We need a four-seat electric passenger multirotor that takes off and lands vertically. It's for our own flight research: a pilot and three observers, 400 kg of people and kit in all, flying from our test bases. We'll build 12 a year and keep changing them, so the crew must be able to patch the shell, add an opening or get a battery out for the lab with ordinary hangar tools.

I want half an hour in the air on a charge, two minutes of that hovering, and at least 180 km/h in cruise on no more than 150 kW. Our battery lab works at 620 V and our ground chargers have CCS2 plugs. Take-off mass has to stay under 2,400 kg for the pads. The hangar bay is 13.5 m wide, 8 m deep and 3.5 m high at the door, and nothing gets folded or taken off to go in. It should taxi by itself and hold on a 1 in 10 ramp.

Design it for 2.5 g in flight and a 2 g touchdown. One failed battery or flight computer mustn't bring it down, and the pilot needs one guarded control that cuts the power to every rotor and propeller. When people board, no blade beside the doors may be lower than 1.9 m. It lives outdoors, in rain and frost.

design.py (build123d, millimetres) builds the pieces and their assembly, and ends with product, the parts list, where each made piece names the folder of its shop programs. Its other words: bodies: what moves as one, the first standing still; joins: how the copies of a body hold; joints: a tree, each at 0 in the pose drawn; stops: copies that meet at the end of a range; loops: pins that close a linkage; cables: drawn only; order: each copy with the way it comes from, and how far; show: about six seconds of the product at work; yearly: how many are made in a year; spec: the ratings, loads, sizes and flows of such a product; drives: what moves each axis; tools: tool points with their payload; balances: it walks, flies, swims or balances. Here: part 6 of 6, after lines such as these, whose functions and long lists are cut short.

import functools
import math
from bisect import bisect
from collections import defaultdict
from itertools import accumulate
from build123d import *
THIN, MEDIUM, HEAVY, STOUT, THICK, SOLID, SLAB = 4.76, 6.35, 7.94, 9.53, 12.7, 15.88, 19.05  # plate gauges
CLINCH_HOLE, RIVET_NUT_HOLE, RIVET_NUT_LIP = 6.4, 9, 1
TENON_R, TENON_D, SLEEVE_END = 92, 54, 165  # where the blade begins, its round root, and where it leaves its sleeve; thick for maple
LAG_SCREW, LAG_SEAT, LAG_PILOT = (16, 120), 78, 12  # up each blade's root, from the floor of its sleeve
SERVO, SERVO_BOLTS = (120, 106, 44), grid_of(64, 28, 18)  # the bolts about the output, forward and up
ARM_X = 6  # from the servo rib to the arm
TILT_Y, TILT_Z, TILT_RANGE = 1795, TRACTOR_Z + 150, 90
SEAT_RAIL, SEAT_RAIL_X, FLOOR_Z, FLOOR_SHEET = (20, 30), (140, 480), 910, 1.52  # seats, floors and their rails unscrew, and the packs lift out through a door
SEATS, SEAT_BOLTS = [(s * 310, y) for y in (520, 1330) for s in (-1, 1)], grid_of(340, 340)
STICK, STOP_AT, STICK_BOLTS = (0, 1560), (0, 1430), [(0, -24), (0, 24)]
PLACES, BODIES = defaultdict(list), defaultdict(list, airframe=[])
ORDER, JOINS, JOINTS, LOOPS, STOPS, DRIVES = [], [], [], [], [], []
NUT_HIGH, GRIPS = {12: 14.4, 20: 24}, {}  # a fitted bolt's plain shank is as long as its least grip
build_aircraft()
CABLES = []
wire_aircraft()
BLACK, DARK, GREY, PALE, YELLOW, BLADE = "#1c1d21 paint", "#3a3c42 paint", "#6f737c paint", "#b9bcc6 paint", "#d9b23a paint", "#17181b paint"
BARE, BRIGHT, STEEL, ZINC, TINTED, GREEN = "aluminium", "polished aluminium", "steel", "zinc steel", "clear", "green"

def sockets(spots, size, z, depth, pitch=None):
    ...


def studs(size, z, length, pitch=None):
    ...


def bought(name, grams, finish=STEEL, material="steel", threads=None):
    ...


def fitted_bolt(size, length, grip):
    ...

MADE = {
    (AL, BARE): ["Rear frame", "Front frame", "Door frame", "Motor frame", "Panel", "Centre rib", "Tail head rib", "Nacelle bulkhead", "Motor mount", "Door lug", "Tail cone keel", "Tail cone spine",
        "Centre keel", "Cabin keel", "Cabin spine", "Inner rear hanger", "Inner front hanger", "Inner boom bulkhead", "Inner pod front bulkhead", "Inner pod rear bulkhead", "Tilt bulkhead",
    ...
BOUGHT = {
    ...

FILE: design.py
    "GNSS antenna": bought("GNSS antenna with receiver, CAN", 150, "white plastic", "ABS", sockets([(0, 0)], 6, 0, 15)),
    "Pitot probe": bought("pitot-static probe with air data sensor, CAN", 120),
    "Seat": bought("energy-absorbing aircraft seat with harness", 15000, "dark grey fabric", "aluminium"),
    "Sidestick": bought("force-sensing sidestick 28 V, CAN", 2500, "black plastic", "aluminium", sockets(STICK_BOLTS, 6, 0, 15)),
    "Pedals": bought("force-sensing yaw and brake pedals 28 V, CAN", 2200, "black plastic", "aluminium"),
    "Stop button": bought("guarded emergency stop button on a column, 4 NC", 700, "red plastic", "aluminium", sockets(STICK_BOLTS, 6, 0, 15)),
    "Latch case": bought("quarter-turn door latch with detent", 160, BARE, "zinc"),
    "Latch handle": bought("quarter-turn door latch with detent", 140, BRIGHT, "zinc"),
    "Latch switch": bought("sealed plunger switch 28 V, CAN", 25, "black plastic", "PA6-GF30"),
    "Right door seal": bought("door edge seal 6 x 3.6, 4 m, right", 70, "black rubber", "rubber EPDM"),
    "Left door seal": bought("door edge seal 6 x 3.6, 4 m, left", 70, "black rubber", "rubber EPDM"),
    "Servo": bought("flight control servo actuator 28 V 50 N m with encoder, CAN", 1500, DARK, "aluminium", sockets(SERVO_BOLTS, 5, 0, -12)),
    "Servo output": bought("flight control servo actuator 28 V 50 N m with encoder, CAN", 80, threads=sockets([(0, 0)], 8, THIN + ARM_X + MEDIUM, -18)),
    "Pushrod": bought("pushrod with two 8 mm eyes, 200 centres", 85),
    "Tilt actuator": bought("ball screw actuator 28 V 8 kN, stroke 300, with brake and encoder", 4800, DARK, "aluminium"),
    "Tilt actuator rod": bought("ball screw actuator 28 V 8 kN, stroke 300, with brake and encoder", 1500, "chrome"),
    "Hinge bush": bought("flanged bush 8 x 16 x 6", 14, "bronze", "sintered bronze"),
    "Tilt bush": bought("flanged bush 16 x 22 x 12", 24, "bronze", "sintered bronze"),
    "Strut bush": bought("flanged bush 60 x 66 x 50", 260, "bronze", "sintered bronze"),
    "Strut buffer": bought("polyurethane spring 82 x 60.5 x 50, 80 Shore A", 145, "black rubber", "TPU"),
    "Shoulder screw 8x8": bought("shoulder screw 8 x 8, M6, thread lock", 9, threads=studs(6, 0, -6)),
    "Shoulder screw 8x10": bought("shoulder screw 8 x 10, M6, thread lock", 11, threads=studs(6, 0, -9)),
    "Grommet": bought("cable grommet for a 32 mm hole, bore 27", 5, "black rubber", "rubber EPDM"),
    "Shoulder screw 16x16": bought("shoulder screw ISO 7379 16 x 16, M12, thread lock", 75, threads=studs(12, 0, -18)),
    "Countersunk screw M8x30": {"bought": "ISO10642 M8x30"},
    "Washer M8": {"bought": "ISO7089 M8"},
    "Set screw M8x16": {"bought": "ISO4026 M8x16"},
    "Lag screw": bought("lag screw 16 x 120, 10.9, socket head", 190, threads=studs(LAG_SCREW[0], LAG_SEAT - TENON_R, TENON_R - LAG_SEAT - LAG_SCREW[1], -6)),
    "Standoff": {"bought": "STANDOFF M3x8"},
    "Button screw M5x8": {"bought": "ISO7380 M5x8"},
    "Button screw M8x25": {"bought": "ISO7380 M8x25"},
    "Clinch nut M5": {"bought": "CLINCH M5"},
    "Rivet nut M6": bought("blind rivet nut M6, 9 x 15", 4, ZINC, threads=sockets([(0, 0)], 6, RIVET_NUT_LIP, -15)),
    "Dowel 8x20": {"bought": "ISO2338 8x20"},
    "Dowel 10x100": {"bought": "ISO2338 10x100"},
    "Lock nut M12": {"bought": "ISO7040 M12"},
    "Lock nut M20": {"bought": "ISO7040 M20"},
    **{name: {"bought": name.replace("Screw", "ISO4762")} for name in PLACES if name.startswith("Screw")},
    **{name: fitted_bolt(*GRIPS[name]) for name in PLACES if name.startswith("Fitted")},
}

SPIN = {joint["name"]: 1 for joint in JOINTS if "rotor" in joint["name"] or "propeller" in joint["name"]}
TILTS = [joint["name"] for joint in JOINTS if joint["name"].endswith("tilt")]
SURFACES = {joint["name"]: joint["range"][1] for joint in JOINTS if joint["name"].endswith(("aileron", "ruddervator"))}

product = {
    "name": "Four-seat passenger eVTOL multirotor aircraft",
    "yearly": 12,
    "pieces": {**{name: {"folder": name.lower().replace(" ", "_"), "material": material, "finish": finish} for (material, finish), names in MADE.items() for name in names}, **BOUGHT},
    "bodies": dict(BODIES),
    "joins": JOINS,
    "joints": JOINTS,
    "loops": LOOPS,
    "stops": STOPS,
    "drives": DRIVES,
    "cables": CABLES,
    "order": ORDER,
    "balances": True,
    "tools": [{"on": "Front floor-1", "at": [0, sum(y for _, y in SEATS) / len(SEATS), FLOOR_Z], "payload_kg": 400}],
    "show": [
        {"move": {name: TILT_RANGE for name in TILTS}, "seconds": 1.5},
        {"move": {name: 1080 for name in SPIN}, "seconds": 2, "steady": True},
        {"move": {**{name: 0 for name in TILTS}, **{name: 1800 for name in SPIN}, "pusher": 720}, "seconds": 1.5, "steady": True},
        {"move": {**SURFACES, "pusher": 1440}, "seconds": 0.8, "steady": True},
        {"move": {**{name: 0 for name in SURFACES}, "pusher": 2160}, "seconds": 0.8, "steady": True},
    ],
    "spec": {"grams": 1600000, "volts": 620, "watts": 150000, "run_hours": 0.5, "use": "aircraft, outdoor"},
}
